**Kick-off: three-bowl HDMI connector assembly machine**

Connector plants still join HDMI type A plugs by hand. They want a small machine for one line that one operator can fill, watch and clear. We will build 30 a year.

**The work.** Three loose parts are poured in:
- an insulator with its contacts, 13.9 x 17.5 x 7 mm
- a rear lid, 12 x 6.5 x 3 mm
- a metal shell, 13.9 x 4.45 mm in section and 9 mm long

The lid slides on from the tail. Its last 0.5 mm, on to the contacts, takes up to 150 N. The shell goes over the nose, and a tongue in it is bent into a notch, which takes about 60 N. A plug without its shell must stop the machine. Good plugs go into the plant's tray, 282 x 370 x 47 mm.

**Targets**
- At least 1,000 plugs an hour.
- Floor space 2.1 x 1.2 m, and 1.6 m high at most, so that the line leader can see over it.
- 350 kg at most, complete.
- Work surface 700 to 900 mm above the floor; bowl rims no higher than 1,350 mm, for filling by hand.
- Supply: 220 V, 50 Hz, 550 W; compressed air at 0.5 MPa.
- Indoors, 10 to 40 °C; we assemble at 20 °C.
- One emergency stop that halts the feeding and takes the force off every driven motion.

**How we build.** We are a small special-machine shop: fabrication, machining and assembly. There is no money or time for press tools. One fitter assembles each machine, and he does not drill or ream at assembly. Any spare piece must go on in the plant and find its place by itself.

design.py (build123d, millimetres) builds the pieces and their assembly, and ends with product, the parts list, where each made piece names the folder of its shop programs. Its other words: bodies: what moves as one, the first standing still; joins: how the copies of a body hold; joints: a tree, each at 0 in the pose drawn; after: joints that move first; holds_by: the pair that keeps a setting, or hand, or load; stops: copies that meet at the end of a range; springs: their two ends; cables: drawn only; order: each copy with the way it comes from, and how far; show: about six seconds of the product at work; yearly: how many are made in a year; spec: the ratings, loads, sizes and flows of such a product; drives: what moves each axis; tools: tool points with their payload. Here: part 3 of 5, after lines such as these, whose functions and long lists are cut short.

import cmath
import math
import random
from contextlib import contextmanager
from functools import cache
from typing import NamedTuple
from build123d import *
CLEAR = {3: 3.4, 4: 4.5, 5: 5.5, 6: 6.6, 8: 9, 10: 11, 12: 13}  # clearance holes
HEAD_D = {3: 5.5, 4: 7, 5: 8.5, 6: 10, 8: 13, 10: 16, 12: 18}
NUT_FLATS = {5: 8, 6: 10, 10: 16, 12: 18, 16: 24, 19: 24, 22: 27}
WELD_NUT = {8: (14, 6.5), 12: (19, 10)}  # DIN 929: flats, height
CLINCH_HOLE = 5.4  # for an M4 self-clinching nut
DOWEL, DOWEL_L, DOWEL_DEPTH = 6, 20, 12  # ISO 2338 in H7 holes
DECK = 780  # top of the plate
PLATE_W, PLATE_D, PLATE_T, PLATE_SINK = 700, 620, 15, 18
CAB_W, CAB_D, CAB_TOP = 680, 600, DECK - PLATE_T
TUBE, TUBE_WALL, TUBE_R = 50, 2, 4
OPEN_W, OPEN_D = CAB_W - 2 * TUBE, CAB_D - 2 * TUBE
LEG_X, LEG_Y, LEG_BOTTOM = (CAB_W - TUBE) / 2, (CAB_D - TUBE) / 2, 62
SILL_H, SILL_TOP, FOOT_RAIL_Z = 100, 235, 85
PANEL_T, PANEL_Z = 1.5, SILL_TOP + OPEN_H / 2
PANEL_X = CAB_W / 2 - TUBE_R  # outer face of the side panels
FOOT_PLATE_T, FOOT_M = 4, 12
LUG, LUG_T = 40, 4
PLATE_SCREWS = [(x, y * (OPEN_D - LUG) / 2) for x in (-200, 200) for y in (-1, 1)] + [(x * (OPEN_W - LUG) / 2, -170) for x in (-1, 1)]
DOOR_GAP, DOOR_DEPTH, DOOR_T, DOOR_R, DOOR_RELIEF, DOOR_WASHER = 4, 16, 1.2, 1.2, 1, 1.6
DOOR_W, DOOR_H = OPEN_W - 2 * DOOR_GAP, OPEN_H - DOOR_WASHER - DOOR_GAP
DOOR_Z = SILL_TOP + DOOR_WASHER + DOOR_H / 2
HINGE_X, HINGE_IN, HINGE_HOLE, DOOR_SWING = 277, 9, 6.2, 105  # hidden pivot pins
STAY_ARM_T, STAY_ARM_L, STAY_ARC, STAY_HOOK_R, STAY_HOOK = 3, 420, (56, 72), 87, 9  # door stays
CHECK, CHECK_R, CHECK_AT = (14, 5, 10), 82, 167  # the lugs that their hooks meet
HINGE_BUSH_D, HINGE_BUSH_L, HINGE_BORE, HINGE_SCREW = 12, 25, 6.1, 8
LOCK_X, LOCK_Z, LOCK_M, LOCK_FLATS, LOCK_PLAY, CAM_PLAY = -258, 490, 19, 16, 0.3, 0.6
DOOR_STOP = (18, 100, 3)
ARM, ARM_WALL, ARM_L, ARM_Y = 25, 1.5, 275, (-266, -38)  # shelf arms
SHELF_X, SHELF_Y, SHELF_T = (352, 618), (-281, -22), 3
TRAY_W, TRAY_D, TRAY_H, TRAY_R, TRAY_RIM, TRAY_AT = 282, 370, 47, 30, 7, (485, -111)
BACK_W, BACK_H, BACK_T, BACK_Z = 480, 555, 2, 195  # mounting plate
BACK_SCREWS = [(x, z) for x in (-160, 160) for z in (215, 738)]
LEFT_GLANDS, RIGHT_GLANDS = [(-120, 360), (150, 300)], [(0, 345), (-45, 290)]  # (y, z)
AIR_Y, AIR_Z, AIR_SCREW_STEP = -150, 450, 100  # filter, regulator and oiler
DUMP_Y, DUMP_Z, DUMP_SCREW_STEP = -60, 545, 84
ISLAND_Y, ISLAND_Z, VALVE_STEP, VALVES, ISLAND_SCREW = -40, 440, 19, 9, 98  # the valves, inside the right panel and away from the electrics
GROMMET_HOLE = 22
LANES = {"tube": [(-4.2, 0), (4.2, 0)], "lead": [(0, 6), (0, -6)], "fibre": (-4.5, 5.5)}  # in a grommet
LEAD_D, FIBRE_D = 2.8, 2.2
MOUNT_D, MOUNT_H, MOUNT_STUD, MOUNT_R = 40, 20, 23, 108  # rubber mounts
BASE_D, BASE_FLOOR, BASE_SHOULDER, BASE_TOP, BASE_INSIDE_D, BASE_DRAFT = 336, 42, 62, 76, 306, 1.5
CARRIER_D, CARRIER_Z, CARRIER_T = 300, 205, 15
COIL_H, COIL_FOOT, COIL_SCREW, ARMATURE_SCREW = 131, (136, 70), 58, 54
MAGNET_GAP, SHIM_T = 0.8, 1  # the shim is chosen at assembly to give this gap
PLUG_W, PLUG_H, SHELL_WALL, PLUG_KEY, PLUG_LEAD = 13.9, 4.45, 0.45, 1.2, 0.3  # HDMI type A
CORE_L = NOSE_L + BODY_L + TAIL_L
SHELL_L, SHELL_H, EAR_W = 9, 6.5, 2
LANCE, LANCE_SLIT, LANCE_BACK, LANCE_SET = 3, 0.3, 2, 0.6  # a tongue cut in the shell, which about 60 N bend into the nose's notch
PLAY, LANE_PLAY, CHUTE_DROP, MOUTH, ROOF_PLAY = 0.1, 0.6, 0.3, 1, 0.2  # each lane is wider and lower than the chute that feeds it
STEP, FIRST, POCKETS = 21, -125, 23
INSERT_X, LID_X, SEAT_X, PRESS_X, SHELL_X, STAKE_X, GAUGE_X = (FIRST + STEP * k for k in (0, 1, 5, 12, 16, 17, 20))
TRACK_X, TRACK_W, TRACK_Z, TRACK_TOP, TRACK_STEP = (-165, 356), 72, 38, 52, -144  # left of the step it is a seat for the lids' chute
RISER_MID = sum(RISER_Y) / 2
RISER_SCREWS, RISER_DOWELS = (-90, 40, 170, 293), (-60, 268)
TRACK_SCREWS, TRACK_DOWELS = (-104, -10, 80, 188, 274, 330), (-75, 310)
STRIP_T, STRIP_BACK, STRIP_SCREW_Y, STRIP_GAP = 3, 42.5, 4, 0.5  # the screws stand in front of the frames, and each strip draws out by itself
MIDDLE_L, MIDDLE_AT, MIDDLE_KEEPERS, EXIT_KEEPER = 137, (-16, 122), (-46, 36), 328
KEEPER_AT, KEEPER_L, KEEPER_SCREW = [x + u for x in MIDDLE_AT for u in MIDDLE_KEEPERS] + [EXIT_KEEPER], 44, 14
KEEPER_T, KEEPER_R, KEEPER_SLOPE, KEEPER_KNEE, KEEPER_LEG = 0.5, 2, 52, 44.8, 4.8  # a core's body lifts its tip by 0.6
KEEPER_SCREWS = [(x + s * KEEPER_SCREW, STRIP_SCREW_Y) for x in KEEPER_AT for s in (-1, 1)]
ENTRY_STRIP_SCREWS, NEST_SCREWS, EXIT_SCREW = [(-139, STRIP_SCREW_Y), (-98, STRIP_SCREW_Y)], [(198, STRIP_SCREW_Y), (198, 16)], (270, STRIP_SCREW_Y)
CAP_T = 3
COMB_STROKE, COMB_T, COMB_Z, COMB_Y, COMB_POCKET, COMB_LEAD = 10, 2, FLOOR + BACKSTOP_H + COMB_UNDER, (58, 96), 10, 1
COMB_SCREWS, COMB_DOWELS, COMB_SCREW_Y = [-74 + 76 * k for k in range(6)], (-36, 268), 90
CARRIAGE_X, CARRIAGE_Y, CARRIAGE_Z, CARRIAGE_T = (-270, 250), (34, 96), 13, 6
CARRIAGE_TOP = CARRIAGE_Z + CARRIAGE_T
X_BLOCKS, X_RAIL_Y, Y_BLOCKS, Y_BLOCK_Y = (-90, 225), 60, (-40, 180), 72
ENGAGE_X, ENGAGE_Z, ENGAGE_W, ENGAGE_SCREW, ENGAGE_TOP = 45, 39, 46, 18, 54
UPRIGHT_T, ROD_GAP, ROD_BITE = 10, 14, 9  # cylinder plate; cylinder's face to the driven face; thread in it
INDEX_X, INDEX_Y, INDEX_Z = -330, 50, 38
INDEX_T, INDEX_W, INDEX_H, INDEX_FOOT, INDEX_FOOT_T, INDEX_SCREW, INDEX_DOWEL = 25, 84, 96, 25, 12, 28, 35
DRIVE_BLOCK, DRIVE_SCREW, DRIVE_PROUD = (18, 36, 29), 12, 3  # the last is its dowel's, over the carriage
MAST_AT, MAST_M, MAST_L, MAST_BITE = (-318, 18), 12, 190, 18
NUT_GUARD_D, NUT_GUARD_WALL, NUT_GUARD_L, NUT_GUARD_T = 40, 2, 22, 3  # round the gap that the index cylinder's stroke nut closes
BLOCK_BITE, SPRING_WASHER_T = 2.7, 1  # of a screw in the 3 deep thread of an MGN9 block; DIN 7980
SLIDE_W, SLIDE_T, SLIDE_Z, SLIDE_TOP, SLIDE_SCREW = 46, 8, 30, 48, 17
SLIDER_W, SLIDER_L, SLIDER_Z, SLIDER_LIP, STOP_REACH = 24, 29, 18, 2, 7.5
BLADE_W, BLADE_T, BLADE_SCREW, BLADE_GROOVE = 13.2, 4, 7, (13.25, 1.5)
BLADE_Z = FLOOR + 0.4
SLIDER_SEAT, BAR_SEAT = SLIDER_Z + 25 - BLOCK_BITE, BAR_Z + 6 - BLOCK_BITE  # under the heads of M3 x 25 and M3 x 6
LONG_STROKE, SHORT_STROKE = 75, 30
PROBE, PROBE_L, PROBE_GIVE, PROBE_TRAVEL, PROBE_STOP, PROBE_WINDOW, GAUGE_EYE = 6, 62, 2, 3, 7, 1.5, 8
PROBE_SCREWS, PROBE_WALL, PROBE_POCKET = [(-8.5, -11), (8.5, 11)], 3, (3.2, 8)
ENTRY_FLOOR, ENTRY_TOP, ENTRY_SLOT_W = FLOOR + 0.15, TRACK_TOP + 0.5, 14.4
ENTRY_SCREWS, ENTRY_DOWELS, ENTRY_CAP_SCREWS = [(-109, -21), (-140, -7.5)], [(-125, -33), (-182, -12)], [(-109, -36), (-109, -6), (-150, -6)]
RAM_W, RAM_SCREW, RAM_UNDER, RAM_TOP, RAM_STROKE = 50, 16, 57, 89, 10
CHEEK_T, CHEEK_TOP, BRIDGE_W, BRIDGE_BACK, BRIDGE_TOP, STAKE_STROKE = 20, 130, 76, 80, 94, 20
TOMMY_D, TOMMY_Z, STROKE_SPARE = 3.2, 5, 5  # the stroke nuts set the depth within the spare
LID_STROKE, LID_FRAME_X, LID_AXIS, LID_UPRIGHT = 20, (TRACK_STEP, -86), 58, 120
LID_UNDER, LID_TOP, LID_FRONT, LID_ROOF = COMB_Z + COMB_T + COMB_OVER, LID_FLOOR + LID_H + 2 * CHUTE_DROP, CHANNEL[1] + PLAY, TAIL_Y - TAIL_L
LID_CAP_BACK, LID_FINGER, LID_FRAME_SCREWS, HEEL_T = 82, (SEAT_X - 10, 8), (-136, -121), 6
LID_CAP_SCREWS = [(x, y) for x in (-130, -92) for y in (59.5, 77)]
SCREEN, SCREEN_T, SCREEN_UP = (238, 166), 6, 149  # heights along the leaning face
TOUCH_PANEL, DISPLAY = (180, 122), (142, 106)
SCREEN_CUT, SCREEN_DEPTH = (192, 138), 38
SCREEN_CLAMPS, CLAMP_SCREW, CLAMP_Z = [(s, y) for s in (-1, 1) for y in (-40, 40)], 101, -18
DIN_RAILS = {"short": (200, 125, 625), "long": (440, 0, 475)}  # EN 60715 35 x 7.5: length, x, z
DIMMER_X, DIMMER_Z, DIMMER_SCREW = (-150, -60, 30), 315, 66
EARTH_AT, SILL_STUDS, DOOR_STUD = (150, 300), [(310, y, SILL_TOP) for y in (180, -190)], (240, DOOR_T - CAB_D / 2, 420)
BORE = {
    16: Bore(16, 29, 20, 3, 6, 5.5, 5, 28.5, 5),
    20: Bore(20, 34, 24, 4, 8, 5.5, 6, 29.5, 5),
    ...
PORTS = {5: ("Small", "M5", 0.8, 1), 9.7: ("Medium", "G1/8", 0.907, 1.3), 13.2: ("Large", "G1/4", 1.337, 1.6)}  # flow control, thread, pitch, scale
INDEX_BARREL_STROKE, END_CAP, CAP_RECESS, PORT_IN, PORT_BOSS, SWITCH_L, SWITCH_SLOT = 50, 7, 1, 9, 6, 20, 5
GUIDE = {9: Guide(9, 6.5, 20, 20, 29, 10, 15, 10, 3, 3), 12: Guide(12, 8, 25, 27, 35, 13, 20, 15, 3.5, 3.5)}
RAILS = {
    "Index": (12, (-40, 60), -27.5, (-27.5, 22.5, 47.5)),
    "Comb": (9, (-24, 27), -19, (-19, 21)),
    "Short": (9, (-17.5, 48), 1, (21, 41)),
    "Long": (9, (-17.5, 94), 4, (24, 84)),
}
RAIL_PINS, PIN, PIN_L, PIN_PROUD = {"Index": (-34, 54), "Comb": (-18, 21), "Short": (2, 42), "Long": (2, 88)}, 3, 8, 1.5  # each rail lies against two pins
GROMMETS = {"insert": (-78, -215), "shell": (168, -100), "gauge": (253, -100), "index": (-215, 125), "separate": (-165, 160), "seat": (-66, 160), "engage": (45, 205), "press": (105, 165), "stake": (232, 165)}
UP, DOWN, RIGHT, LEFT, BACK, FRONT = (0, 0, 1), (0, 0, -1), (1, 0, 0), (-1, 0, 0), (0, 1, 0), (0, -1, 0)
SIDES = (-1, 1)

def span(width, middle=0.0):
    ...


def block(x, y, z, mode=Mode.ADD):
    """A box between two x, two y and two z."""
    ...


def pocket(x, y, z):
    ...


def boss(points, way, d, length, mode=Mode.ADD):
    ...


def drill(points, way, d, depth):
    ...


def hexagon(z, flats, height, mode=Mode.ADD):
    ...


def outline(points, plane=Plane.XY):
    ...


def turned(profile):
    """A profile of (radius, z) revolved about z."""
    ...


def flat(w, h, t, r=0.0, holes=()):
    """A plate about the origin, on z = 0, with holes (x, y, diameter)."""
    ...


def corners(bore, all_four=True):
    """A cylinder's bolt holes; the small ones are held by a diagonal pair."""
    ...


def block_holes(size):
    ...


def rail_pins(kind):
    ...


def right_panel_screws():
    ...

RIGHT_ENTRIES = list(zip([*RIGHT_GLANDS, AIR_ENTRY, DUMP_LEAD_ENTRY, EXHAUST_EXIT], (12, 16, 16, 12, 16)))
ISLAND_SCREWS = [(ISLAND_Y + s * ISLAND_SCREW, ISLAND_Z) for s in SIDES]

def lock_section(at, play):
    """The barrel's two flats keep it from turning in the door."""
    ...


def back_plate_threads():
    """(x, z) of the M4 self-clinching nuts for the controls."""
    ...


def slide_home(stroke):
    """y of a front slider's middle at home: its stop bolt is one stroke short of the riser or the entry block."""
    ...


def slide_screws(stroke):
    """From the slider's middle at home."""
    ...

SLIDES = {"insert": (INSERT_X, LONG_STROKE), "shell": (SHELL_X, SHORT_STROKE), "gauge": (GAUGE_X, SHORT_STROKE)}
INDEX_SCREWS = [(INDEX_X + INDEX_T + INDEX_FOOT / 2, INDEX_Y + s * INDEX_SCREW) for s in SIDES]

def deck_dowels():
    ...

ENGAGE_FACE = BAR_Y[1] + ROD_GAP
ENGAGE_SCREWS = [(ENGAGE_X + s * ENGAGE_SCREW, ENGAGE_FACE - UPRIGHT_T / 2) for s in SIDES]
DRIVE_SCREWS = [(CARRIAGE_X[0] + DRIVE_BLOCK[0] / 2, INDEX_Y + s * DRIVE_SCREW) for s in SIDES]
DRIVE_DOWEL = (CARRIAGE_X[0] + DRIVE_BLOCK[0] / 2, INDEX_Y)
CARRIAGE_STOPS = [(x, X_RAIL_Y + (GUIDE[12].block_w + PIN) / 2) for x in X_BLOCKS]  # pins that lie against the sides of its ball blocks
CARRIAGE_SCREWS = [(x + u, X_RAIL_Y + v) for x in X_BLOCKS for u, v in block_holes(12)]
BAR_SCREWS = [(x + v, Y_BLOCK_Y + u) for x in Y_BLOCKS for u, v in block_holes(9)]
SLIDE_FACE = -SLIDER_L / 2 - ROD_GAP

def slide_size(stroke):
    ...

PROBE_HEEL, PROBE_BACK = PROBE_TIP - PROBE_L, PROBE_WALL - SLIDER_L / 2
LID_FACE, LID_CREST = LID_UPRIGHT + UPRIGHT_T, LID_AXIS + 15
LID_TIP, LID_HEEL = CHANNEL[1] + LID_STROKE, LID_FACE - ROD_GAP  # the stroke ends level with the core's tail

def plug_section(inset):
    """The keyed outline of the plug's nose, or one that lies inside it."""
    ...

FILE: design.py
@cache
def make_plug_shell():
    """The lance's free end looks to the front; once bent, it stands against the front wall of the nose's notch."""
    y = SHELL_L - LANCE_BACK
    with BuildPart() as p:
        extrude(plug_section(0), amount=SHELL_L, dir=BACK)
        extrude(plug_section(SHELL_WALL), amount=SHELL_L, dir=BACK, mode=Mode.SUBTRACT)
        for s in SIDES:
            block((s * (PLUG_W / 2 - EAR_W), s * PLUG_W / 2), (SHELL_L - SHELL_WALL, SHELL_L), (PLUG_H, SHELL_H))
            pocket(span(LANCE_SLIT, s * (LANCE + LANCE_SLIT) / 2), span(LANCE, y), (PLUG_H / 2, PLUG_H))
        pocket(span(LANCE + 2 * LANCE_SLIT), (y - LANCE / 2 - LANCE_SLIT, y - LANCE / 2), (PLUG_H / 2, PLUG_H))
    return p.part


# ================================================================ standard parts
def shank(d, length):
    lead = min(0.12 * d, 0.6)
    return [(0, -length), (d / 2 - lead, -length), (d / 2, lead - length), (d / 2, 0)]


@cache
def make_cap_screw(d, length):
    with BuildPart() as p:
        r = HEAD_D[d] / 2
        turned([*shank(d, length), (r, 0), (r, 0.9 * d), (r - 0.1 * d, d), (0, d)])
        hexagon(0.45 * d, 0.8 * d, d, Mode.SUBTRACT)
    return p.part


@cache
def make_button_screw(d, length):
    with BuildPart() as p:
        turned([*shank(d, length), (0.95 * d, 0), (0.95 * d, 0.08 * d), (0.76 * d, 0.33 * d), (0.4 * d, 0.55 * d), (0, 0.55 * d)])
        hexagon(0.2 * d, 0.6 * d, d, Mode.SUBTRACT)
    return p.part


@cache
def make_countersunk_screw(d, length):
    with BuildPart() as p:
        turned([*shank(d, length)[:3], (d / 2, -0.62 * d), (1.12 * d, 0), (0, 0)])
        hexagon(-0.44 * d, 0.62 * d, d, Mode.SUBTRACT)
    return p.part


@cache
def make_stop_bolt(d, length):
    with BuildPart() as p:
        turned([*shank(d, length), (0, 0)])
        hexagon(0, NUT_FLATS[d], 4)
    return p.part


@cache
def make_set_screw(d, length):
    with BuildPart() as p:
        turned([*shank(d, length), (0, 0)])
        hexagon(-0.5 * d, 0.5 * d, d, Mode.SUBTRACT)
    return p.part


@cache
def make_tapping_screw(d, length):
    with BuildPart() as p:
        turned([(0, -length), (0.4, -length), (d / 2, 0.8 * d - length), (d / 2, 0), (4, 0), (4, 2), (2.6, 3.5), (0, 3.5)])
        for w, h in ((4, 0.8), (0.8, 4)):
            pocket(span(w), span(h), (1.6, 4))
    return p.part


@cache
def make_nut(d, height, flats=None):
    with BuildPart() as p:
        hexagon(0, flats or NUT_FLATS[d], height)
        drill([(0, 0, 0)], UP, d, height)
    return p.part


@cache
def make_weld_nut(d):
    flats, height = WELD_NUT[d]
    return make_nut(d, height, flats)


@cache
def make_clinch_nut():
    with BuildPart() as p:
        turned([(2, -0.9), (CLINCH_HOLE / 2, -0.9), (CLINCH_HOLE / 2, 0), (3.95, 0), (3.95, 2), (2, 2)])
    return p.part


@cache
def make_spring_washer():
    """Drawn pressed flat."""
    with BuildPart() as p:
        boss([(0, 0, 0)], UP, 5.6, SPRING_WASHER_T)
        drill([(0, 0, 0)], UP, 3.1, SPRING_WASHER_T)
    return p.part


@cache
def make_dowel(d, length):
    with BuildPart() as p:
        boss([(0, 0, 0)], UP, d, length)
        chamfer(p.edges().filter_by(GeomType.CIRCLE), 0.1 * d)
    return p.part


@cache
def make_mast():
    with BuildPart() as p:
        turned([*shank(MAST_M, MAST_L), (0, 0)])
    return p.part


@cache
def make_earth_stud():
    with BuildPart() as p:
        turned([(0, 0), (4.5, 0), (4.5, 1), (3, 1), (3, 11.4), (2.4, 12), (0, 12)])
    return p.part


RING_TAIL, TOOTHED_T = 22, 0.7


@cache
def make_toothed_washer():
    with BuildPart() as p:
        boss([(0, 0, 0)], UP, 11, TOOTHED_T)
        drill([(0, 0, 0)], UP, 6.4, TOOTHED_T)
    return p.part


@cache
def make_ring_terminal():
    with BuildPart() as p:
        boss([(0, 0, 0)], UP, 12, 1)
        block((-14, 0), span(4.6), (0, 1))
        boss([(-12, 0, 2.2)], LEFT, 4.8, RING_TAIL - 12)
        drill([(0, 0, 0)], UP, 6.4, 1)
    return p.part


@cache
def make_door_washer():
    with BuildPart() as p:
        boss([(0, 0, 0)], UP, 12, DOOR_WASHER)
        drill([(0, 0, 0)], UP, 6.4, DOOR_WASHER)
    return p.part


@cache
def make_gland(d):
    with BuildPart() as p:
        flats, top, bore = {12: (15, 22, 7), 16: (19, 25, 10)}[d]
        r = flats * 0.557
        turned([(bore / 2, -8), (d / 2, -8), (d / 2, 0), (0.475 * d, 0), (0.475 * d, 5.5), (r, 5.5), (r, top - 5), (0.475 * d, top), (bore / 2, top)])
        hexagon(0, flats, 3.5)
        drill([(0, 0, 0)], UP, bore, top)
    return p.part


@cache
def make_grommet(tube, fibre):
    """A split rubber plug that closes round each tube and lead; its top lip lies on z = 0."""
    with BuildPart() as p:
        hole, lip = GROMMET_HOLE / 2, GROMMET_HOLE / 2 + 2
        turned([(0, 2), (lip, 2), (lip, 0), (hole, 0), (hole, -PLATE_T), (hole + 0.6, -PLATE_T), (hole - 0.5, -PLATE_T - 3), (0, -PLATE_T - 3)])
        for spots, d in [(LANES["tube"], tube), (LANES["lead"], LEAD_D)] + [([LANES["fibre"]], FIBRE_D)] * fibre:
            drill([(x, y, 2) for x, y in spots], DOWN, d, PLATE_T + 5)
    return p.part


FOOT_H = 160


@cache
def make_levelling_foot():
    with BuildPart() as p:
        turned([(0, 0), (33, 0), (33, 9), (28, 14), (10, 19), (FOOT_M / 2, 19), (FOOT_M / 2, FOOT_H - 1), (FOOT_M / 2 - 1, FOOT_H), (0, FOOT_H)])
        flat(108, 24, 5, 8, [(s * 42, 0, CLEAR[8]) for s in SIDES])  # two lugs for floor anchors
        hexagon(19, 17, 9)
    return p.part


@cache
def make_rubber_mount():
    with BuildPart() as p:
        boss([(0, 0, 0)], UP, MOUNT_D, MOUNT_H)
        boss([(0, 0, MOUNT_H)], UP, 8, MOUNT_STUD)
        drill([(0, 0, 0)], UP, 8, 10)
    return p.part


# ================================================================ bought units
@cache
def make_magnet():
    """A laminated E core with its potted coil, on a foot."""
    with BuildPart() as p:
        flat(*COIL_FOOT, 8, 6, [(s * COIL_SCREW, 0, CLEAR[8]) for s in SIDES])
        block(span(96), span(44), (8, COIL_H))
        for s in SIDES:
            pocket(span(16, s * 24), span(44), (COIL_H - 14, COIL_H))
        with BuildSketch(Plane.XY.offset(44)):
            RectangleRounded(64, 84, 14)
        extrude(amount=COIL_H - 14 - 44)
    return p.part


@cache
def make_armature():
    """Hangs under z = 0."""
    with BuildPart() as p:
        block(span(128), span(44), (-8, 0))
        block(span(88), span(44), (BASE_FLOOR + SHIM_T + COIL_H + MAGNET_GAP - CARRIER_Z, -8))
        drill([(s * ARMATURE_SCREW, 0, 0) for s in SIDES], DOWN, CLEAR[8], 8)
    return p.part


# bore, stroke in the barrel, and the stroke that the tail rod's nut leaves (0: no tail rod)
CYLINDERS = {"Index": (50, INDEX_BARREL_STROKE, STEP), "Engage": (16, COMB_STROKE, 0), "Separator": (16, LID_STROKE, 0), "Long slide": (20, LONG_STROKE, 0),
             "Short slide": (20, SHORT_STROKE, 0), "Ram": (25, RAM_STROKE + STROKE_SPARE, RAM_STROKE), "Staking": (32, STAKE_STROKE + STROKE_SPARE, STAKE_STROKE)}


def barrel_length(kind):
    bore, stroke, _ = CYLINDERS[kind]
    return BORE[bore].dead + stroke


def barrel_grip(kind):
    """From the mounting face to the floor of the counterbores."""
    return min(barrel_length(kind) - BORE[CYLINDERS[kind][0]].screw, 92)


def ports(kind):
    """The rod end's port and the other, on the barrel's +x face."""
    b = BORE[CYLINDERS[kind][0]]
    x = b.square / 2 + PORT_BOSS * (b.port > 5)
    return [(x, 0, -PORT_IN), (x, 0, PORT_IN - barrel_length(kind))]


def port_depth(d):
    return 4.5 if d == 5 else 8


@cache
def make_barrel(kind):
    """The rod leaves along +z from the mounting face, z = 0."""
    bore, _, tail = CYLINDERS[kind]
    b, length = BORE[bore], barrel_length(kind)
    with BuildPart() as p:
        block(span(b.square), span(b.square), (-length, 0))
        chamfer(p.edges().filter_by(Axis.Z), b.square / 16)
        if b.port > 5:
            block((0, b.square / 2 + PORT_BOSS), span(18), (-length, 0))
        for s in SIDES:
            pocket(span(SWITCH_SLOT), (s * (b.square / 2 - 4), s * b.square), (-length, 0))
            if bore > 25:
                for x in span(b.square * 0.42):
                    pocket(span(4, x), (s * (b.square / 2 - 2), s * b.square), (-length, 0))
        drill([(0, 0, -END_CAP)], DOWN, bore, length - 2 * END_CAP)
        drill([(0, 0, 0)], DOWN, b.rod + 0.06, length if tail else END_CAP)
        drill([(0, 0, -length)], UP, bore, CAP_RECESS)
        drill([(u, v, 0) for u, v in corners(bore)], DOWN, CLEAR[b.screw], length)
        drill([(u, v, -length) for u, v in corners(bore)], UP, HEAD_D[b.screw] + 0.4, length - barrel_grip(kind))
        drill(ports(kind), LEFT, b.port, port_depth(b.port) + 1)
    return p.part


@cache
def make_piston_rod(kind):
    """Drawn in; a tail rod carries the stroke nut and its locknut, and such a rod has a female thread."""
    bore, stroke, tail = CYLINDERS[kind]
    b, length = BORE[bore], barrel_length(kind)
    with BuildPart() as p:
        back = END_CAP - length
        boss([(0, 0, back)], UP, bore - 0.1, length - 2 * END_CAP - stroke)
        boss([(0, 0, back)], UP, b.rod, b.nose - back)
        if tail:
            nut = CAP_RECESS - length - tail
            boss([(0, 0, back)], DOWN, b.rod, back - nut)
            boss([(0, 0, nut)], DOWN, max(1.7 * b.rod, bore * 0.6), 8)
            pocket(span(bore * 2), span(bore * 2), (nut - 9, nut - 8))
            hexagon(nut - 12, 1.2 * b.rod, 4)
            boss([(0, 0, nut)], DOWN, 0.7 * b.rod, 20)
            drill([(0, 0, b.nose)], DOWN, b.thread, 2 * b.thread)
        else:
            boss([(0, 0, b.nose)], UP, b.thread, ROD_GAP + ROD_BITE - b.nose)
    return p.part


def flow_control_size(d):
    """Its scale, and where the tube leaves along +x."""
    k = PORTS[d][3]
    return k, (18 * k, 0, 9 * k)


@cache
def make_flow_control(d):
    """A meter-out elbow with a needle and a push-in socket."""
    k, outlet = flow_control_size(d)
    with BuildPart() as p:
        turned([(0, -port_depth(d)), (d / 2, -port_depth(d)), (d / 2, 0)] + [(r * k, z * k) for r, z in ((4.8, 0), (4.8, 15), (3.5, 15), (3.5, 18), (1.6, 18), (1.6, 21), (3.2, 21), (3.2, 25), (0, 25))])
        boss([(0, 0, outlet[2])], RIGHT, 8.4 * k, outlet[0])
        drill([outlet], LEFT, 4 if d == 5 else 6, 8)
    return p.part


@cache
def make_reed_switch():
    """It stands on the floor of its slot, where its own screw clamps it."""
    with BuildPart() as p:
        block(span(SWITCH_SLOT), span(SWITCH_L), (0, 5.5))
        drill([(0, 6, 5.5)], DOWN, 2.2, 0.6)
    return p.part


JOINT_L, JOINT_STUD = CARRIAGE_X[0] - INDEX_X - BORE[50].nose, 14


@cache
def make_floating_joint():
    with BuildPart() as p:
        turned([(0, -JOINT_STUD), (5, -JOINT_STUD), (5, 0), (8, 0), (8, 18), (12, 18), (12, 38), (9, 40), (5, 40), (5, JOINT_L + JOINT_STUD), (0, JOINT_L + JOINT_STUD)])
    return p.part


def rail_section(g, play):
    with BuildSketch(Plane.YZ) as s:
        Rectangle(g.w + 2 * play, g.h + play, align=(Align.CENTER, Align.MIN))
        with Locations(*[(side * (g.w / 2 + play), g.h - 2.2) for side in SIDES]):
            Rectangle(2, 1.6 - 2 * play, mode=Mode.SUBTRACT)
    return s.sketch


@cache
def make_ball_rail(kind):
    size, ends, first, _ = RAILS[kind]
    g = GUIDE[size]
    with BuildPart() as p:
        extrude(rail_section(g, 0).moved(Pos(ends[0], 0, 0)), amount=ends[1] - ends[0], dir=RIGHT)
        holes = [(first + k * g.pitch, 0, g.h) for k in range(int((ends[1] - 4 - first) // g.pitch) + 1)]
        drill(holes, DOWN, 3.5, g.h)
        drill(holes, DOWN, 6, g.h - g.head_z)
    return p.part

@cache
def make_ball_block(size):
    g = GUIDE[size]
    with BuildPart() as p:
        block(span(g.block_l - 9), span(g.block_w), (2, g.top))
        block(span(g.block_l), span(g.block_w - 1), (2, g.top - 0.5))
        extrude(rail_section(g, 0.03), amount=g.block_l, both=True, mode=Mode.SUBTRACT)
        drill([(u, v, g.top) for u, v in block_holes(size)], DOWN, 3, g.thread + 0.5)
    return p.part


FIBRE_L = 13


@cache
def make_fibre_sensor():
    with BuildPart() as p:
        turned([(0, -1.9), (1.5, -1.9), (1.5, 0), (2, 0), (2, FIBRE_L), (0, FIBRE_L)])
        hexagon(0, 5.5, 2.4)
    return p.part


LOCK_DEPTH = DOOR_DEPTH + DOOR_STOP[2] + CAM_PLAY


@cache
def make_lock_body():
    """The door's outer face is z = 0; a quadrant in the barrel limits the turn."""
    with BuildPart() as p:
        with BuildSketch():
            with Locations((0, -16)):
                RectangleRounded(28, 72, 6)
        extrude(amount=4)
        extrude(lock_section((0, 0), 0), amount=0.2 - LOCK_DEPTH)
        drill([(0, 0, 4)], DOWN, 8.1, 40)
        pocket((-6, 1.5), (-6, 1.5), (-10.1, -5.9))
    return p.part


@cache
def make_lock_handle():
    with BuildPart() as p:
        with BuildSketch(Plane.XY.offset(4.1)):
            with Locations((0, -17)):
                SlotOverall(52, 18, rotation=90)
        extrude(amount=6)
        boss([(0, 0, 5)], DOWN, 8, 5 + LOCK_DEPTH)
        block((-5.6, 0), span(3), (-10, -6))
        block(span(5.6), span(5.6), (-LOCK_DEPTH - 2.9, -LOCK_DEPTH))
        drill([(0, 0, -LOCK_DEPTH - 3)], UP, 4, 8)
    return p.part


@cache
def make_lock_cam():
    with BuildPart() as p:
        with BuildSketch():
            with Locations((-8, 0)):
                SlotOverall(36, 18)
            Rectangle(5.65, 5.65, mode=Mode.SUBTRACT)
        extrude(amount=3)
    return p.part


@cache
def make_tray():
    with BuildPart() as p:
        for grow, floor, mode in ((0, 0, Mode.ADD), (-2, 2, Mode.SUBTRACT)):
            with BuildSketch(Plane.XY.offset(floor)):
                RectangleRounded(TRAY_W - 2 * TRAY_RIM - 18 + 2 * grow, TRAY_D - 2 * TRAY_RIM - 18 + 2 * grow, TRAY_R - TRAY_RIM + grow)
            with BuildSketch(Plane.XY.offset(TRAY_H)):
                RectangleRounded(TRAY_W - 2 * TRAY_RIM + 2 * grow, TRAY_D - 2 * TRAY_RIM + 2 * grow, TRAY_R - TRAY_RIM + grow)
            loft(mode=mode)
        for inside, drop in ((TRAY_RIM + 1.2, 2), (1.6, 10)):
            with BuildSketch(Plane.XY.offset(TRAY_H)):
                RectangleRounded(TRAY_W, TRAY_D, TRAY_R)
                RectangleRounded(TRAY_W - 2 * inside, TRAY_D - 2 * inside, TRAY_R - inside, mode=Mode.SUBTRACT)
            extrude(amount=-drop)
    return p.part


@cache
def make_finished_plugs():
    """The work that has dropped into the tray, as one heap"""
    dice, w, d, depth, step = random.Random(19), TRAY_W - 46, TRAY_D - 46, 26, 20
    with BuildPart() as p:
        flat(w, d, depth, TRAY_R)
        spots = GridLocations(step, step, int(w / step), int(d / step)).local_locations
        with Locations(*[at * Pos(0, 0, depth + 1) * Rot(0, 0, dice.uniform(0, 180)) * Rot(dice.uniform(15, 50), dice.uniform(-30, 30), 0) for at in spots]):
            Box(PLUG_W, CORE_L, PLUG_H)
    return p.part


SCREEN_CASE = [size - 2 for size in SCREEN_CUT]


@cache
def make_touch_screen():
    """The back of its front frame is z = 0."""
    with BuildPart() as p:
        flat(*SCREEN, SCREEN_T, 4)
        chamfer(p.edges().group_by(Axis.Z)[-1], 1.5)
        block(span(SCREEN_CASE[0]), span(SCREEN_CASE[1]), (-SCREEN_DEPTH, 0))
        pocket(span(TOUCH_PANEL[0]), span(TOUCH_PANEL[1]), (SCREEN_T - 1.5, SCREEN_T))
        for s, y in SCREEN_CLAMPS:
            pocket(span(8, s * SCREEN_CASE[0] / 2), span(8.1, y), (CLAMP_Z - 3, CLAMP_Z + 3.1))
    return p.part


@cache
def make_screen_clamp():
    """Its tongue hooks into the screen's case, and its screw bears on the box; origin on the screw's axis."""
    case = SCREEN_CASE[0] / 2 - CLAMP_SCREW
    with BuildPart() as p:
        block((case, 5), span(12), span(10))
        block((case - 3.9, case), span(8), span(6))
        drill([(0, 0, -5)], UP, 4, 10)
    return p.part


@cache
def make_touch_panel():
    with BuildPart() as p:
        flat(*TOUCH_PANEL, 1)
        pocket(span(DISPLAY[0]), span(DISPLAY[1]), (0, 1))
    return p.part


@cache
def make_display():
    with BuildPart() as p:
        flat(*DISPLAY, 1)
    return p.part


BUTTON_BACK = 42


def button_body(d):
    turned([(0, -BUTTON_BACK), (d / 2 - 1.5, -BUTTON_BACK), (d / 2 - 1.5, -14), (d / 2, -14), (d / 2, 0), (0, 0)])


@cache
def make_power_switch():
    with BuildPart() as p:
        button_body(22)
        flat(36, 36, 6, 2)
        boss([(0, 0, 6)], UP, 22, 3)
        block(span(7), span(22), (9, 17))
    return p.part


@cache
def make_push_button():
    with BuildPart() as p:
        button_body(16)
        turned([(0, 0), (11, 0), (11, 5), (10, 7), (8.6, 7), (8.6, 5), (8, 5), (8, 8), (0, 8)])
    return p.part


@cache
def make_emergency_stop():
    with BuildPart() as p:
        button_body(22)
        turned([(0, 0), (14, 0), (14, 6), (9, 6), (9, 11), (15, 12.5), (15, 17), (11, 20.5), (0, 22)])
    return p.part


# Units on a wall have x along it, y up and z away from it.
AIR_PORT, AIR_OUT = 56, 34


@cache
def make_air_unit():
    """Filter with regulator and gauge, then oiler, on one bracket."""
    with BuildPart() as p:
        block(span(AIR_SCREW_STEP + 16), (12, 58), (0, 2))
        block(span(30), (12, 20), (2, 16))
        block(span(84), span(40), span(40, AIR_OUT))
        for x, knob, height in ((-21, 30, 52), (21, 16, 26)):
            boss([(x, 20, AIR_OUT)], BACK, knob, height)
            boss([(x, -20, AIR_OUT)], FRONT, 36, 72)
            boss([(x, -92, AIR_OUT)], FRONT, 12, 14)
        boss([(-21, 0, AIR_OUT + 20)], UP, 12, 8)
        boss([(-21, 0, AIR_OUT + 28)], UP, 42, 18)
        drill([(-21, 0, AIR_OUT + 46)], DOWN, 37, 2)
        boss([(-AIR_PORT, 0, AIR_OUT)], RIGHT, 17, 2 * AIR_PORT)
        drill([(s * AIR_SCREW_STEP / 2, 50) for s in SIDES], UP, 5, 2)
    return p.part


DUMP_PORT, DUMP_OUT = 26, 20


@cache
def make_dump_valve():
    with BuildPart() as p:
        flat(24, DUMP_SCREW_STEP + 14, 2, 2, [(0, s * DUMP_SCREW_STEP / 2, 5) for s in SIDES])
        block(span(24), (-36, 8), (2, 37))
        block(span(22), (8, 36), (4, 34))
        block(span(20), (12, 34), (34, 62))
        boss([(0, -2, 37)], UP, 16, 18)
        boss([(-DUMP_PORT, -20, DUMP_OUT)], RIGHT, 14, 2 * DUMP_PORT)
        boss([(0, -20, 37)], UP, 13, 22)
    return p.part


VALVE_PORT_OUT, VALVE_PORT_STEP, VALVE_COIL = 60, 16, 66
ISLAND_PORT = (VALVES * VALVE_STEP / 2 + 20, 17, 14)  # the supply; the exhaust lies under it


def valve_x(k):
    return (k - (VALVES - 1) / 2) * VALVE_STEP


@cache
def make_valve_island():
    """The first valve, the index cylinder's, has a coil at each end."""
    with BuildPart() as p:
        flat(2 * ISLAND_SCREW + 12, 58, 6, 2, [(s * ISLAND_SCREW, 0, 4) for s in SIDES])
        block(span(VALVES * VALVE_STEP + 8), span(58), (6, 22))
        for k in range(VALVES):
            block(span(18, valve_x(k)), span(56), (22, 49))
            block(span(17, valve_x(k)), (-VALVE_COIL, -28), (24, 52))
        block(span(17, valve_x(0)), (28, VALVE_COIL), (24, 52))
        boss([(valve_x(k), s * VALVE_PORT_STEP / 2, 49) for k in range(VALVES) for s in SIDES], UP, 11, VALVE_PORT_OUT - 49)
        boss([(ISLAND_PORT[0], s * ISLAND_PORT[1], ISLAND_PORT[2]) for s in SIDES], LEFT, 14, 20)
    return p.part


@cache
def make_din_rail(length):
    with BuildPart() as p:
        half = [(13.5, 0), (13.5, 6.5), (17.5, 6.5), (17.5, 7.5), (12.5, 7.5), (12.5, 1)]
        extrude(outline(half + [(-y, z) for y, z in half[::-1]], Plane.YZ), amount=length / 2, both=True)
        drill([(s * (length / 2 - 8), 0) for s in SIDES], UP, CLEAR[4], 1)
    return p.part


# rail, x, width, height, depth, terminals in a row
DIN_UNITS = {"Mains terminals": ("long", 184, 36, 56, 48, 3), "Breaker": ("long", 140, 36, 80, 68, 2), "Contactor": ("long", 90, 45, 78, 80, 4), "Power supply": ("long", 38, 40, 90, 98, 5),
             "Safety relay": ("long", -4, 23, 96, 104, 4), "Controller": ("long", -115, 182, 90, 80, 20), "Fibre amplifiers": ("short", 73, 70, 60, 40, 7), "Terminal strip": ("short", 165, 108, 50, 42, 18)}


@cache
def make_din_unit(name):
    """It snaps over the lips of the rail."""
    _, _, w, h, depth, count = DIN_UNITS[name]
    with BuildPart() as p:
        block(span(w), span(h), (7.5, depth - 14))
        block(span(w), span(h * 0.55), (depth - 14, depth))
        for s in SIDES:
            extrude(outline([(s * y, z) for y, z in ((17.55, 7.5), (17.55, 6.45), (17, 6.45), (18, 4), (19.2, 4), (19.2, 7.5))], Plane.YZ), amount=w / 2 - 2, both=True)
            drill([((k + 0.5) * w / count - w / 2, s * h * 0.39, depth - 14) for k in range(count)], DOWN, 4, 3)
        if name == "Breaker":
            block(span(w - 6), (2, 9), (depth, depth + 9))
    return p.part


DIMMER, DIMMER_SOCKET, DIMMER_MAINS = (70, 116, 84), 48, (30, 66)  # L and N are looped through


@cache
def make_feeder_controller():
    with BuildPart() as p:
        w, h, depth = DIMMER
        flat(w, 2 * DIMMER_SCREW + 12, 2, 3, [(0, s * DIMMER_SCREW, CLEAR[4]) for s in SIDES])
        block(span(w), span(h), (2, depth))
        boss([(0, 20, depth)], UP, 22, 14)
        block(span(14), (-36, -16), (depth, depth + 4))
        drill([(-15, h / 2, DIMMER_SOCKET), *[(15, h / 2, out) for out in DIMMER_MAINS]], FRONT, 8, 3)
        drill([(u, -h / 2, DIMMER_SOCKET) for u in (-10, 22)], BACK, 8, 3)
        for k in range(5):
            for s in SIDES:
                pocket((s * (w / 2 - 2), s * w), span(70), span(4, 24 + 10 * k))
    return p.part


@cache
def make_earth_bar():
    with BuildPart() as p:
        block((-6, 61), span(9), (0, 7))
        drill([(0, 0)], UP, CLEAR[4], 7)
        drill([(12 + 7 * k, -4.5, 3.5) for k in range(7)], BACK, 3.5, 6)
    return p.part


PLUG_TAIL, PLUG_AXIS, COUPLER_L, COUPLER_D = 52, 17, 48, 22


@cache
def make_mains_plug():
    """GB 1002, three flat pins, which point along +x."""
    with BuildPart() as p:
        block((-28, 0), span(36), (0, 2 * PLUG_AXIS))
        fillet(p.edges().filter_by(Axis.X), 9)
        boss([(-28, 0, PLUG_AXIS)], LEFT, 14, PLUG_TAIL - 28)
        for angle, reach, length in ((0, 10.3, 21), (120, 7.9, 18), (240, 7.9, 18)):
            with Locations(Pos(length / 2, 0, PLUG_AXIS) * Rot(angle, 0, 0) * Pos(0, 0, reach)):
                Box(length, 1.5, 6.4)
    return p.part


@cache
def make_air_coupler():
    with BuildPart() as p:
        boss([(0, 0, COUPLER_D / 2)], LEFT, COUPLER_D, 32)
        boss([(0, 0, COUPLER_D / 2)], LEFT, 14, COUPLER_L)
        drill([(0, 0, COUPLER_D / 2)], LEFT, 12, 16)
    return p.part


SILENCER_D, SILENCER_L = 24, 62


@cache
def make_silencer():
    with BuildPart() as p:
        boss([(0, 0, SILENCER_D / 2)], LEFT, SILENCER_D, SILENCER_L - 18)
        boss([(0, 0, SILENCER_D / 2)], LEFT, 14, SILENCER_L)
    return p.part


# ================================================================ where every copy stands, and in what order it goes in
PLACES, BODIES, JOINS, STEPS = {}, {"frame": []}, [], [[]]
STANDARD = {}  # the screws, nuts and pins that are used: name -> designation


def facing(point, way, x=None):
    """A place whose z points along way."""
    return Plane(point, x_dir=x, z_dir=way).location


def turn(place, way):
    return tuple((Location((0, 0, 0), place.orientation) * Pos(way)).position)


def copies(piece, places, body=None):
    names = []
    for place in [places] if isinstance(places, Location) else places:
        PLACES.setdefault(piece, []).append(place)
        names.append(f"{piece}-{len(PLACES[piece])}")
    if body:
        BODIES.setdefault(body, []).extend(names)
    return names


def put(names, way=UP, travel=60, **more):
    STEPS[-1].append({"put": names, **(more or {"from": [round(v, 5) for v in way], "travel": travel})})


def fit(piece, places, way=UP, travel=60, body=None, **more):
    names = copies(piece, places, body)
    put(names, way, travel, **more)
    return names


def join(these, those, how):
    JOINS.extend([a, b, how] for a in these for b in those)


@contextmanager
def group(name, way=UP, travel=100, **more):
    """What is built aside, and then goes in as one."""
    STEPS.append([])
    yield
    steps = STEPS.pop()
    STEPS[-1].append({"group": name, "steps": steps})
    put([f"@{name}"], way, travel, **more)


SCREW_STANDARD = {"Cap screw": "ISO4762 M", "Button screw": "ISO7380 M", "Countersunk screw": "ISO10642 M", "Stop bolt": "ISO4017 M", "Set screw": "ISO4026 M", "Tapping screw": "TAPPING "}


def screws(d, length, base, points, way=UP, body=None, kind="Cap screw", **more):
    """Screws whose heads bear at these points of base, and face along way."""
    piece = f"{kind} {'' if kind == 'Tapping screw' else 'M'}{d}x{length}"
    STANDARD[piece] = f"{SCREW_STANDARD[kind]}{d}x{length}"
    return fit(piece, [base * facing(p, way) for p in points], turn(base, way), length + 3, body, **more)


def dowels(d, length, base, points, body=None, **more):
    piece = f"Dowel {d}x{length}"
    STANDARD[piece] = f"ISO2338 {d}x{length}"
    return fit(piece, [base * Pos(p) for p in points], UP, length + 5, body, **more)


def on(points, z):
    return [(x, y, z) for x, y in points]


WORLD, ON_DECK = Location(), Pos(0, 0, DECK)
ALONG_Y, UPRIGHT, FACING_FRONT = Rot(0, 0, 90), Rot(0, 90, 0), Rot(90, 0, 0)
FOUR, NUT_H = [(-1, -1), (1, -1), (1, 1), (-1, 1)], 10.8


def feet(label, spots, under):
    for k, (x, y) in enumerate(spots):
        with group(f"{label} foot {k + 1}", DOWN, FOOT_H):
            fit("Levelling foot", Pos(x, y, 0))
            fit("Nut M12", Pos(x, y, under - WELD_NUT[FOOT_M][1] - NUT_H), UP, FOOT_H)


def nut_plates(piece, places, d, way):
    """Plates with a weld nut under each."""
    for place in places:
        with group(f"{piece.lower()} {len(PLACES.get(piece, [])) + 1}", way, 30):
            plate = fit(piece, place)
            join(fit(f"Weld nut M{d}", place * Pos(0, 0, -WELD_NUT[d][1]), DOWN, 20), plate, "weld")
        yield plate[0]


def earth_ring(place, body=None, **way):
    """A ring terminal and a toothed washer on a bare face."""
    fit("Ring terminal", place, body=body, **way)
    fit("Toothed washer", place * Pos(0, 0, 1), body=body, **way)
    return place * Pos(0, 0, 1 + TOOTHED_T)


def weld_ring(legs, pieces, x, y, z, middle=WORLD):
    """Four rails between four legs: front, right, back, left."""
    places = [Pos(0, -y, z), Pos(x, 0, z) * ALONG_Y, Pos(0, y, z), Pos(-x, 0, z) * ALONG_Y]
    rails = [fit(piece, middle * place, way, 70)[0] for piece, place, way in zip(pieces, places, (FRONT, RIGHT, BACK, LEFT))]
    for k, rail in enumerate(rails):
        join([rail], [legs[k], legs[(k + 1) % 4]], "weld")
    return rails


# ---------------------------------------------------------------- cabinet, MIG welded in a jig and powder coated
def side_wall(x):
    return facing((x, 0, 0), RIGHT, BACK)


LEFT_WALL, RIGHT_WALL = side_wall(-PANEL_X), side_wall(PANEL_X)
CABINET_LEGS, HINGE = [(a * LEG_X, b * LEG_Y) for a, b in FOUR], (HINGE_X, HINGE_IN - CAB_D / 2)
with group("cabinet", UP, 200):
    legs = fit("Cabinet leg", [Pos(x, y, (CAB_TOP + LEG_BOTTOM) / 2) * UPRIGHT for x, y in CABINET_LEGS])
    top_rails = weld_ring(legs, ["Front rail", "Side rail", "Rear rail", "Side rail"], LEG_X, LEG_Y, CAB_TOP - TUBE / 2)
    sills = weld_ring(legs, ["Front sill", "Side sill", "Rear sill", "Side sill"], LEG_X, LEG_Y, SILL_TOP - SILL_H / 2)
    weld_ring(legs, ["Long foot rail", "Short foot rail"] * 2, LEG_X, LEG_Y, FOOT_RAIL_Z)
    for leg, plate in zip(legs, nut_plates("Cabinet foot plate", [Pos(x, y, LEG_BOTTOM - FOOT_PLATE_T) for x, y in CABINET_LEGS], FOOT_M, DOWN)):
        join([leg], [plate], "weld")
    join(fit("Floor panel", Pos(0, 0, SILL_TOP - SILL_H + TUBE_R), DOWN, 150), sills, "weld")
    for lug, rail in zip(nut_plates("Plate lug", [Pos(x, y, CAB_TOP - LUG_T) for x, y in PLATE_SCREWS], 8, UP), (0, 2, 0, 2, 3, 1)):
        join([lug], [top_rails[rail]], "weld")
    join(fit("Door stop", Pos(DOOR_STOP[0] / 2 - OPEN_W / 2, DOOR_DEPTH + DOOR_STOP[2] - CAB_D / 2, LOCK_Z) * FACING_FRONT, RIGHT), legs[:1], "weld")
    for rail, z, way in ((sills[0], SILL_TOP, UP), (top_rails[0], CAB_TOP - TUBE - CHECK[2], DOWN)):
        join(fit("Door check", Pos(*HINGE, z) * Rot(0, 0, CHECK_AT) * Pos(CHECK_R, CHECK[1] / 2), way, 20), [rail], "weld")
    join(fit("Earth stud", [Pos(at) for at in SILL_STUDS]), sills[1:2], "weld")
    join(fit("Left panel", LEFT_WALL * Pos(0, PANEL_Z), LEFT), [legs[0], legs[3]], "weld")
    join(fit("Right panel", RIGHT_WALL * Pos(0, PANEL_Z, -PANEL_T), RIGHT), legs[1:3], "weld")
    join(fit("Back panel", Pos(0, CAB_D / 2 - TUBE_R, PANEL_Z) * FACING_FRONT, BACK), legs[2:], "weld")
    arms = fit("Shelf arm", [Pos((CAB_W + ARM_L) / 2, y, CAB_TOP - ARM / 2 - 0.5) for y in ARM_Y], RIGHT)
    join(arms[:1], legs[1:2], "weld")
    join(arms[1:], top_rails[1:2], "weld")
    join(fit("Shelf brace", Pos(CAB_W / 2, ARM_Y[0] - 4, CAB_TOP - ARM - 0.5) * FACING_FRONT, FRONT), [legs[1], arms[0]], "weld")
    join(fit("Shelf", Pos(sum(SHELF_X) / 2, sum(SHELF_Y) / 2, CAB_TOP - 0.5)), arms, "weld")
    feet("cabinet", CABINET_LEGS, LEG_BOTTOM - FOOT_PLATE_T)
SHELF_TOP = CAB_TOP - 0.5 + SHELF_T

# ---------------------------------------------------------------- controls
BOARD = Pos(0, OPEN_D / 2 - BACK_T, 0) * FACING_FRONT
with group("controls", path=[[0, -100, 0], [0, 0, 700]]):
    plate = fit("Mounting plate", BOARD * Pos(0, BACK_Z + BACK_H / 2, -BACK_T))
    join(fit("Clinch nut", [BOARD * facing((x, z, -BACK_T), DOWN) for x, z in back_plate_threads()], BACK, 10), plate, "press")
    din_rail = {}
    for name, (length, x, z) in DIN_RAILS.items():
        din_rail[name] = fit(f"{name.capitalize()} DIN rail", BOARD * Pos(x, z), FRONT)
        screws(4, 6, BOARD, [(x + s * (length / 2 - 8), z, 1) for s in SIDES], kind="Button screw")
    for name, (rail, x, *_) in DIN_UNITS.items():
        join(fit(name, BOARD * Pos(x, DIN_RAILS[rail][2]), FRONT, 30), din_rail[rail], "snap")
    fit("Feeder controller", [BOARD * Pos(x, DIMMER_Z) for x in DIMMER_X], FRONT)
    screws(4, 6, BOARD, [(x, DIMMER_Z + s * DIMMER_SCREW, 2) for x in DIMMER_X for s in SIDES], kind="Button screw")
    fit("Earth bar", BOARD * Pos(*EARTH_AT), FRONT)
    screws(4, 12, BOARD, [(*EARTH_AT, 7)])
screws(4.2, 9.5, BOARD, on(BACK_SCREWS, 0), kind="Tapping screw", path=[[0, -200, 0], [0, 0, 600]])
for wall, way, spots in ((LEFT_WALL, DOWN, [(spot, 12) for spot in LEFT_GLANDS]), (RIGHT_WALL, UP, RIGHT_ENTRIES)):
    for spot, d in spots:
        place = wall * facing(spot, way)
        fit(f"Gland M{d}", place, turn(place, UP), 20)
        fit(f"Gland nut M{d}", place * facing((0, 0, -PANEL_T), DOWN), path=[turn(place, (0, 0, -100)), [0, 0, 600]])
SILL_RINGS, EARTH_WAY = [Pos(at) * Pos(0, 0, 1) for at in SILL_STUDS], [[0, 0, 30], [-100, 0, 0], [0, 0, 600]]
for ring in SILL_RINGS:
    fit("Thin nut M6", earth_ring(ring, path=EARTH_WAY), path=EARTH_WAY)
ISLAND = facing((PANEL_X - PANEL_T, ISLAND_Y, ISLAND_Z), LEFT, FRONT)
fit("Valve island", ISLAND, path=[[-100, 0, 0], [0, 0, 450]])
screws(4, 8, RIGHT_WALL, on(ISLAND_SCREWS, 0), kind="Button screw")
fit("Air unit", RIGHT_WALL * Pos(AIR_Y, AIR_Z), RIGHT)
fit("Dump valve", RIGHT_WALL * Pos(DUMP_Y, DUMP_Z), RIGHT)
screws(4.2, 9.5, RIGHT_WALL, on(right_panel_screws(), 2), kind="Tapping screw")

# ---------------------------------------------------------------- door
LOCK = Pos(LOCK_X, -CAB_D / 2, LOCK_Z) * FACING_FRONT
BUSH_Z = DOOR_H / 2 - DOOR_T
fit("Door washer", Pos(*HINGE, SILL_TOP), FRONT, 30)
with group("door", turn={"at": (*HINGE, DOOR_Z), "axis": UP, "angle": 60}, path=[[0, -150, 0]]):
    door = fit("Door", Pos(0, -CAB_D / 2, DOOR_Z) * Rot(-90, 0, 0), body="door")
    hinge_bushes = [facing((*HINGE, DOOR_Z + s * BUSH_Z), (0, 0, -s), (-s, 0, 0)) for s in SIDES]
    join(fit("Hinge bush", hinge_bushes, BACK, 30, "door"), door, "weld")
    join(fit("Door stay", [Pos(*HINGE, DOOR_Z + s * (BUSH_Z - STAY_ARM_T / 2) - STAY_ARM_T / 2) for s in SIDES], BACK, 30, "door"), door, "weld")
    join(fit("Earth stud", facing(DOOR_STUD, BACK, UP), BACK, 20, "door"), door, "weld")
    DOOR_RING = facing(DOOR_STUD, BACK, UP) * Pos(0, 0, 1)
    fit("Thin nut M6", earth_ring(DOOR_RING, "door", way=BACK), BACK, 20, "door")
for s, place in zip(SIDES, hinge_bushes):
    dowels(6, 40, place, [(0, 0, HINGE_BUSH_L - 42)], "door", path=[[0, 0, -45 * s], [-40, 150, 0]])
    screws(3, 4, place, [(0, DOWEL / 2 + 4, HINGE_BUSH_L - HINGE_SCREW)], BACK, "door", "Set screw")
put(copies("Lock body", LOCK, "door") + copies("Lock handle", LOCK, "lock"), FRONT, 40)
fit("Lock nut", LOCK * facing((0, 0, -DOOR_T), DOWN, BACK), BACK, 30, "door")
fit("Lock cam", LOCK * Pos(0, 0, -LOCK_DEPTH - 3), BACK, 20, "lock")
screws(4, 6, LOCK, [(0, 0, -LOCK_DEPTH - 3)], DOWN, "lock", "Button screw")

# ---------------------------------------------------------------- top plate
top_plate = fit("Top plate", ON_DECK)
screws(8, 25, ON_DECK, on(PLATE_SCREWS, -0.04), kind="Countersunk screw")
GROMMET_KINDS = {"engage": "Grommet", "press": "Grommet", "index": "Large grommet", "stake": "Large grommet"}
for joint, at in GROMMETS.items():
    join(fit(GROMMET_KINDS.get(joint, "Fibre grommet"), ON_DECK * Pos(at), UP, 25), top_plate, "snap")
join(dowels(DOWEL, DOWEL_L, ON_DECK, on(deck_dowels(), -DOWEL_L / 2)), top_plate, "press")

# ---------------------------------------------------------------- cylinders and guides
AXES = {}  # joint -> cylinder's kind, its place, the body that carries it, its two copies, its flow controls and its switches


def cylinder(joint, kind, place, carrier, body, outlets, nose=None):
    """A cylinder with its flow controls, whose sockets look along outlets, and a reed switch over the piston at each end of its stroke; nose adds what is screwed to the rod."""
    bore, stroke, tail = CYLINDERS[kind]
    b, length, back = BORE[bore], barrel_length(kind), turn(place, DOWN)
    with group(f"{joint} cylinder", back, 70):
        barrel, rod = copies(f"{kind} cylinder", place, carrier), copies(f"{kind} rod", place, body)
        put(barrel + rod)
        if nose:
            nose()
        else:
            fit(f"Thin nut M{b.thread}", place * facing((0, 0, ROD_GAP), DOWN), turn(place, UP), 20, body)
    screws(b.screw, 5 * math.ceil(barrel_grip(kind) / 5 + 1), place, on(corners(bore, 20 < bore < 50), -barrel_grip(kind)), DOWN, carrier)
    controls = [facing((place * Pos(port)).position, turn(place, RIGHT), outlet) for port, outlet in zip(ports(kind), outlets)]
    fit(f"{PORTS[b.port][0]} flow control", controls, turn(place, RIGHT), 12, carrier)
    switches = [place * facing((0, s * (b.square / 2 - 4), z), (0, s, 0), RIGHT) for s, z in zip(SIDES, (b.dead / 2 - length + (tail or stroke), b.dead / 2 - length))]
    join(fit("Reed switch", switches, back, length, carrier), barrel, "clamp")
    AXES[joint] = dict(kind=kind, place=place, carrier=carrier, body=body, barrel=barrel[0], rod=rod[0], controls=controls, switches=switches, stroke=tail or stroke)


def guide(kind, place, base, carrier, body):
    size, _, _, holes = RAILS[kind]
    join(dowels(PIN, PIN_L, place, on(rail_pins(kind), PIN_PROUD - PIN_L), carrier), base, "press")
    put(copies(f"{kind} rail", place, carrier) + copies(f"{kind} block", place, body), UP, 30)
    screws(3, 8 if size == 9 else 10, place, [(u, 0, GUIDE[size].head_z) for u in holes], UP, carrier)


# ---------------------------------------------------------------- comb drive
for x in X_BLOCKS:
    guide("Index", ON_DECK * Pos(x, X_RAIL_Y), top_plate, "frame", "carriage")
with group("carriage"):
    carriage = fit("Carriage", ON_DECK * Pos(0, 0, CARRIAGE_Z), body="carriage")
    carriage_dowels = on(CARRIAGE_STOPS, CARRIAGE_TOP - PIN_L) + [(*DRIVE_DOWEL, CARRIAGE_TOP + DRIVE_PROUD - PIN_L)]
    join(dowels(PIN, PIN_L, ON_DECK, carriage_dowels, "carriage"), carriage, "press")
fit("Spring washer", [ON_DECK * Pos(at) for at in on(CARRIAGE_SCREWS, CARRIAGE_TOP)], UP, 10, "carriage")
screws(3, 10, ON_DECK, on(CARRIAGE_SCREWS, CARRIAGE_TOP + SPRING_WASHER_T), body="carriage")
for x in Y_BLOCKS:
    guide("Comb", ON_DECK * Pos(x, Y_BLOCK_Y, CARRIAGE_TOP) * Rot(0, 0, -90), carriage, "carriage", "comb")
comb_bar = fit("Comb bar", ON_DECK, body="comb")
screws(3, 6, ON_DECK, on(BAR_SCREWS, BAR_SEAT), body="comb")
fit("Engage bracket", ON_DECK * Pos(ENGAGE_X, ENGAGE_FACE - UPRIGHT_T / 2, CARRIAGE_TOP), body="carriage")
screws(4, 35, ON_DECK, on(ENGAGE_SCREWS, ENGAGE_TOP - 5), body="carriage")
cylinder("engage", "Engage", ON_DECK * facing((ENGAGE_X, ENGAGE_FACE, ENGAGE_Z), FRONT, UP), "carriage", "comb", (LEFT, RIGHT))
fit("Drive block", ON_DECK * Pos(DRIVE_SCREWS[0][0], INDEX_Y, CARRIAGE_TOP), body="carriage")
screws(5, 35, ON_DECK, on(DRIVE_SCREWS, CARRIAGE_TOP + DRIVE_BLOCK[2]), body="carriage")
fit("Index bracket", ON_DECK * Pos(INDEX_X, INDEX_Y))
screws(6, 25, ON_DECK, on(INDEX_SCREWS, INDEX_FOOT_T))
INDEX = ON_DECK * facing((INDEX_X, INDEX_Y, INDEX_Z), RIGHT, UP)


def coupling():
    fit("Floating joint", INDEX * Pos(0, 0, BORE[50].nose), RIGHT, 20, "carriage")
    fit("Thin nut M10", INDEX * facing((0, 0, BORE[50].nose + JOINT_L), DOWN), RIGHT, 20, "carriage")


cylinder("index", "Index", INDEX, "frame", "carriage", (BACK, BACK), coupling)
with group("nut guard", LEFT, 50):
    flange = fit("Nut guard flange", INDEX * Pos(0, 0, -barrel_length("Index") - NUT_GUARD_T))
    join(fit("Nut guard", INDEX * Pos(0, 0, -barrel_length("Index") - NUT_GUARD_T - NUT_GUARD_L), LEFT, 20), flange, "weld")
screws(6, 100, INDEX, on(corners(50)[2:], -barrel_length("Index") - NUT_GUARD_T), DOWN)

# ---------------------------------------------------------------- riser and front slides
riser = fit("Riser", ON_DECK)
screws(6, 40, ON_DECK, [(x, RISER_MID, TRACK_Z - 8) for x in RISER_SCREWS])
for joint, (x, stroke) in SLIDES.items():
    size, home, body = slide_size(stroke), ON_DECK * Pos(x, slide_home(stroke)), f"{joint} slide"
    with group(body):
        guide(size, home * Pos(0, 0, SLIDE_T) * ALONG_Y, fit(f"{size} slide base", home), "frame", body)
        fit("Probe slider" if joint == "gauge" else "Slider", home, body=body)
        screws(3, 25, home, [(v, u, SLIDER_SEAT) for u, v in block_holes(9)], body=body)
        with group(f"{joint} stop", BACK, 15):
            screws(6, 12, home, [(0, SLIDER_L / 2 + STOP_REACH - 4, SLIDE_Z)], BACK, body, "Stop bolt")
            fit("Thin nut M6", home * facing((0, SLIDER_L / 2, SLIDE_Z), BACK), FRONT, 15, body)
        cylinder(joint, f"{size} slide", home * facing((0, SLIDE_FACE, SLIDE_Z), BACK, UP), "frame", body, [RIGHT if size == "Long" else LEFT] * 2)
    screws(5, 16, home, on(slide_screws(stroke), SLIDE_T))

# ---------------------------------------------------------------- track
join(dowels(DOWEL, DOWEL_L, ON_DECK, [(x, RISER_MID, TRACK_Z - DOWEL_L / 2) for x in TRACK_DOWELS]), riser, "press")
fit("Track", ON_DECK)
screws(5, 16, ON_DECK, [(x, RISER_MID, TRACK_TOP - 6) for x in TRACK_SCREWS])
join(dowels(PIN, PIN_L, ON_DECK, [(x, COMB_SCREW_Y, COMB_Z + COMB_T - PIN_L) for x in COMB_DOWELS], "comb"), comb_bar, "press")
fit("Comb", ON_DECK * Pos(0, 0, COMB_Z), body="comb")
screws(3, 8, ON_DECK, [(x, COMB_SCREW_Y, COMB_Z + COMB_T) for x in COMB_SCREWS], body="comb")
fit("Entry block", ON_DECK)
screws(6, 50, ON_DECK, on(ENTRY_SCREWS, ENTRY_TOP - 12))
for joint in ("insert", "shell"):
    x, stroke = SLIDES[joint]
    home = ON_DECK * Pos(x, slide_home(stroke), BLADE_Z)
    fit(f"{slide_size(stroke)} blade", home, body=f"{joint} slide")
    screws(3, 10, home, [(0, s * BLADE_SCREW, BLADE_T) for s in SIDES], body=f"{joint} slide")
GAUGE = ON_DECK * Pos(GAUGE_X, slide_home(SHORT_STROKE), BLADE_Z)
PROBE_SEAT = GAUGE * facing((0, PROBE_BACK, PROBE / 2), BACK)
with group("probe", UP, 20):
    fit("Probe", GAUGE, body="probe")
    probe_stop = screws(3, 5, GAUGE, [(0, PROBE_STOP, PROBE)], body="probe")
    fit("Probe spring", PROBE_SEAT, FRONT, 15)
fit("Probe cover", GAUGE * Pos(0, 0, PROBE + PLAY), body="gauge slide")
screws(3, 8, GAUGE, on(PROBE_SCREWS, PROBE + PLAY + CAP_T), body="gauge slide")
ON_TRACK = ON_DECK * Pos(0, 0, TRACK_TOP)
for piece in ("Entry strip", "Nest cover", "Exit strip"):
    fit(piece, ON_TRACK)
fit("Middle strip", [ON_TRACK * Pos(x, 0) for x in MIDDLE_AT])
fit("Keeper", [ON_TRACK * Pos(x, 0, STRIP_T) for x in KEEPER_AT])
screws(3, 8, ON_TRACK, on([*ENTRY_STRIP_SCREWS, *NEST_SCREWS, EXIT_SCREW], STRIP_T) + on(KEEPER_SCREWS, STRIP_T + KEEPER_T), kind="Button screw")
fit("Entry cap", ON_DECK * Pos(0, 0, ENTRY_TOP))

screws(3, 8, ON_DECK, on(ENTRY_CAP_SCREWS, ENTRY_TOP + CAP_T))

# ---------------------------------------------------------------- rear units
with group("separator"):
    fit("Separator frame", ON_DECK)
    fit("Separator blade", ON_DECK * Pos(LID_X, 0), body="separator")
    cylinder("separate", "Separator", ON_DECK * facing((LID_X, LID_FACE, LID_AXIS), FRONT, UP), "frame", "separator", (LEFT, LEFT))
    fit("Thin nut M5", ON_DECK * facing((LID_X, LID_HEEL - HEEL_T, LID_AXIS), FRONT, RIGHT), FRONT, 10, "separator")
    fit("Separator cap", ON_DECK * Pos(0, 0, LID_TOP))
    screws(3, 6, ON_DECK, on(LID_CAP_SCREWS, LID_TOP + CAP_T))


def ram(joint, kind, head, x, y, top, punch, port_way, outlets):
    place, body = ON_DECK * facing((x, y, top), DOWN, port_way), f"{joint} ram"
    join(fit("Guide bush", ON_DECK * Pos(x, y, RAM_UNDER), DOWN, 35), head, "press")
    cylinder(joint, kind, place, "frame", body, outlets, lambda: fit(punch, place * Pos(0, 0, BORE[CYLINDERS[kind][0]].nose), DOWN, 15, body))
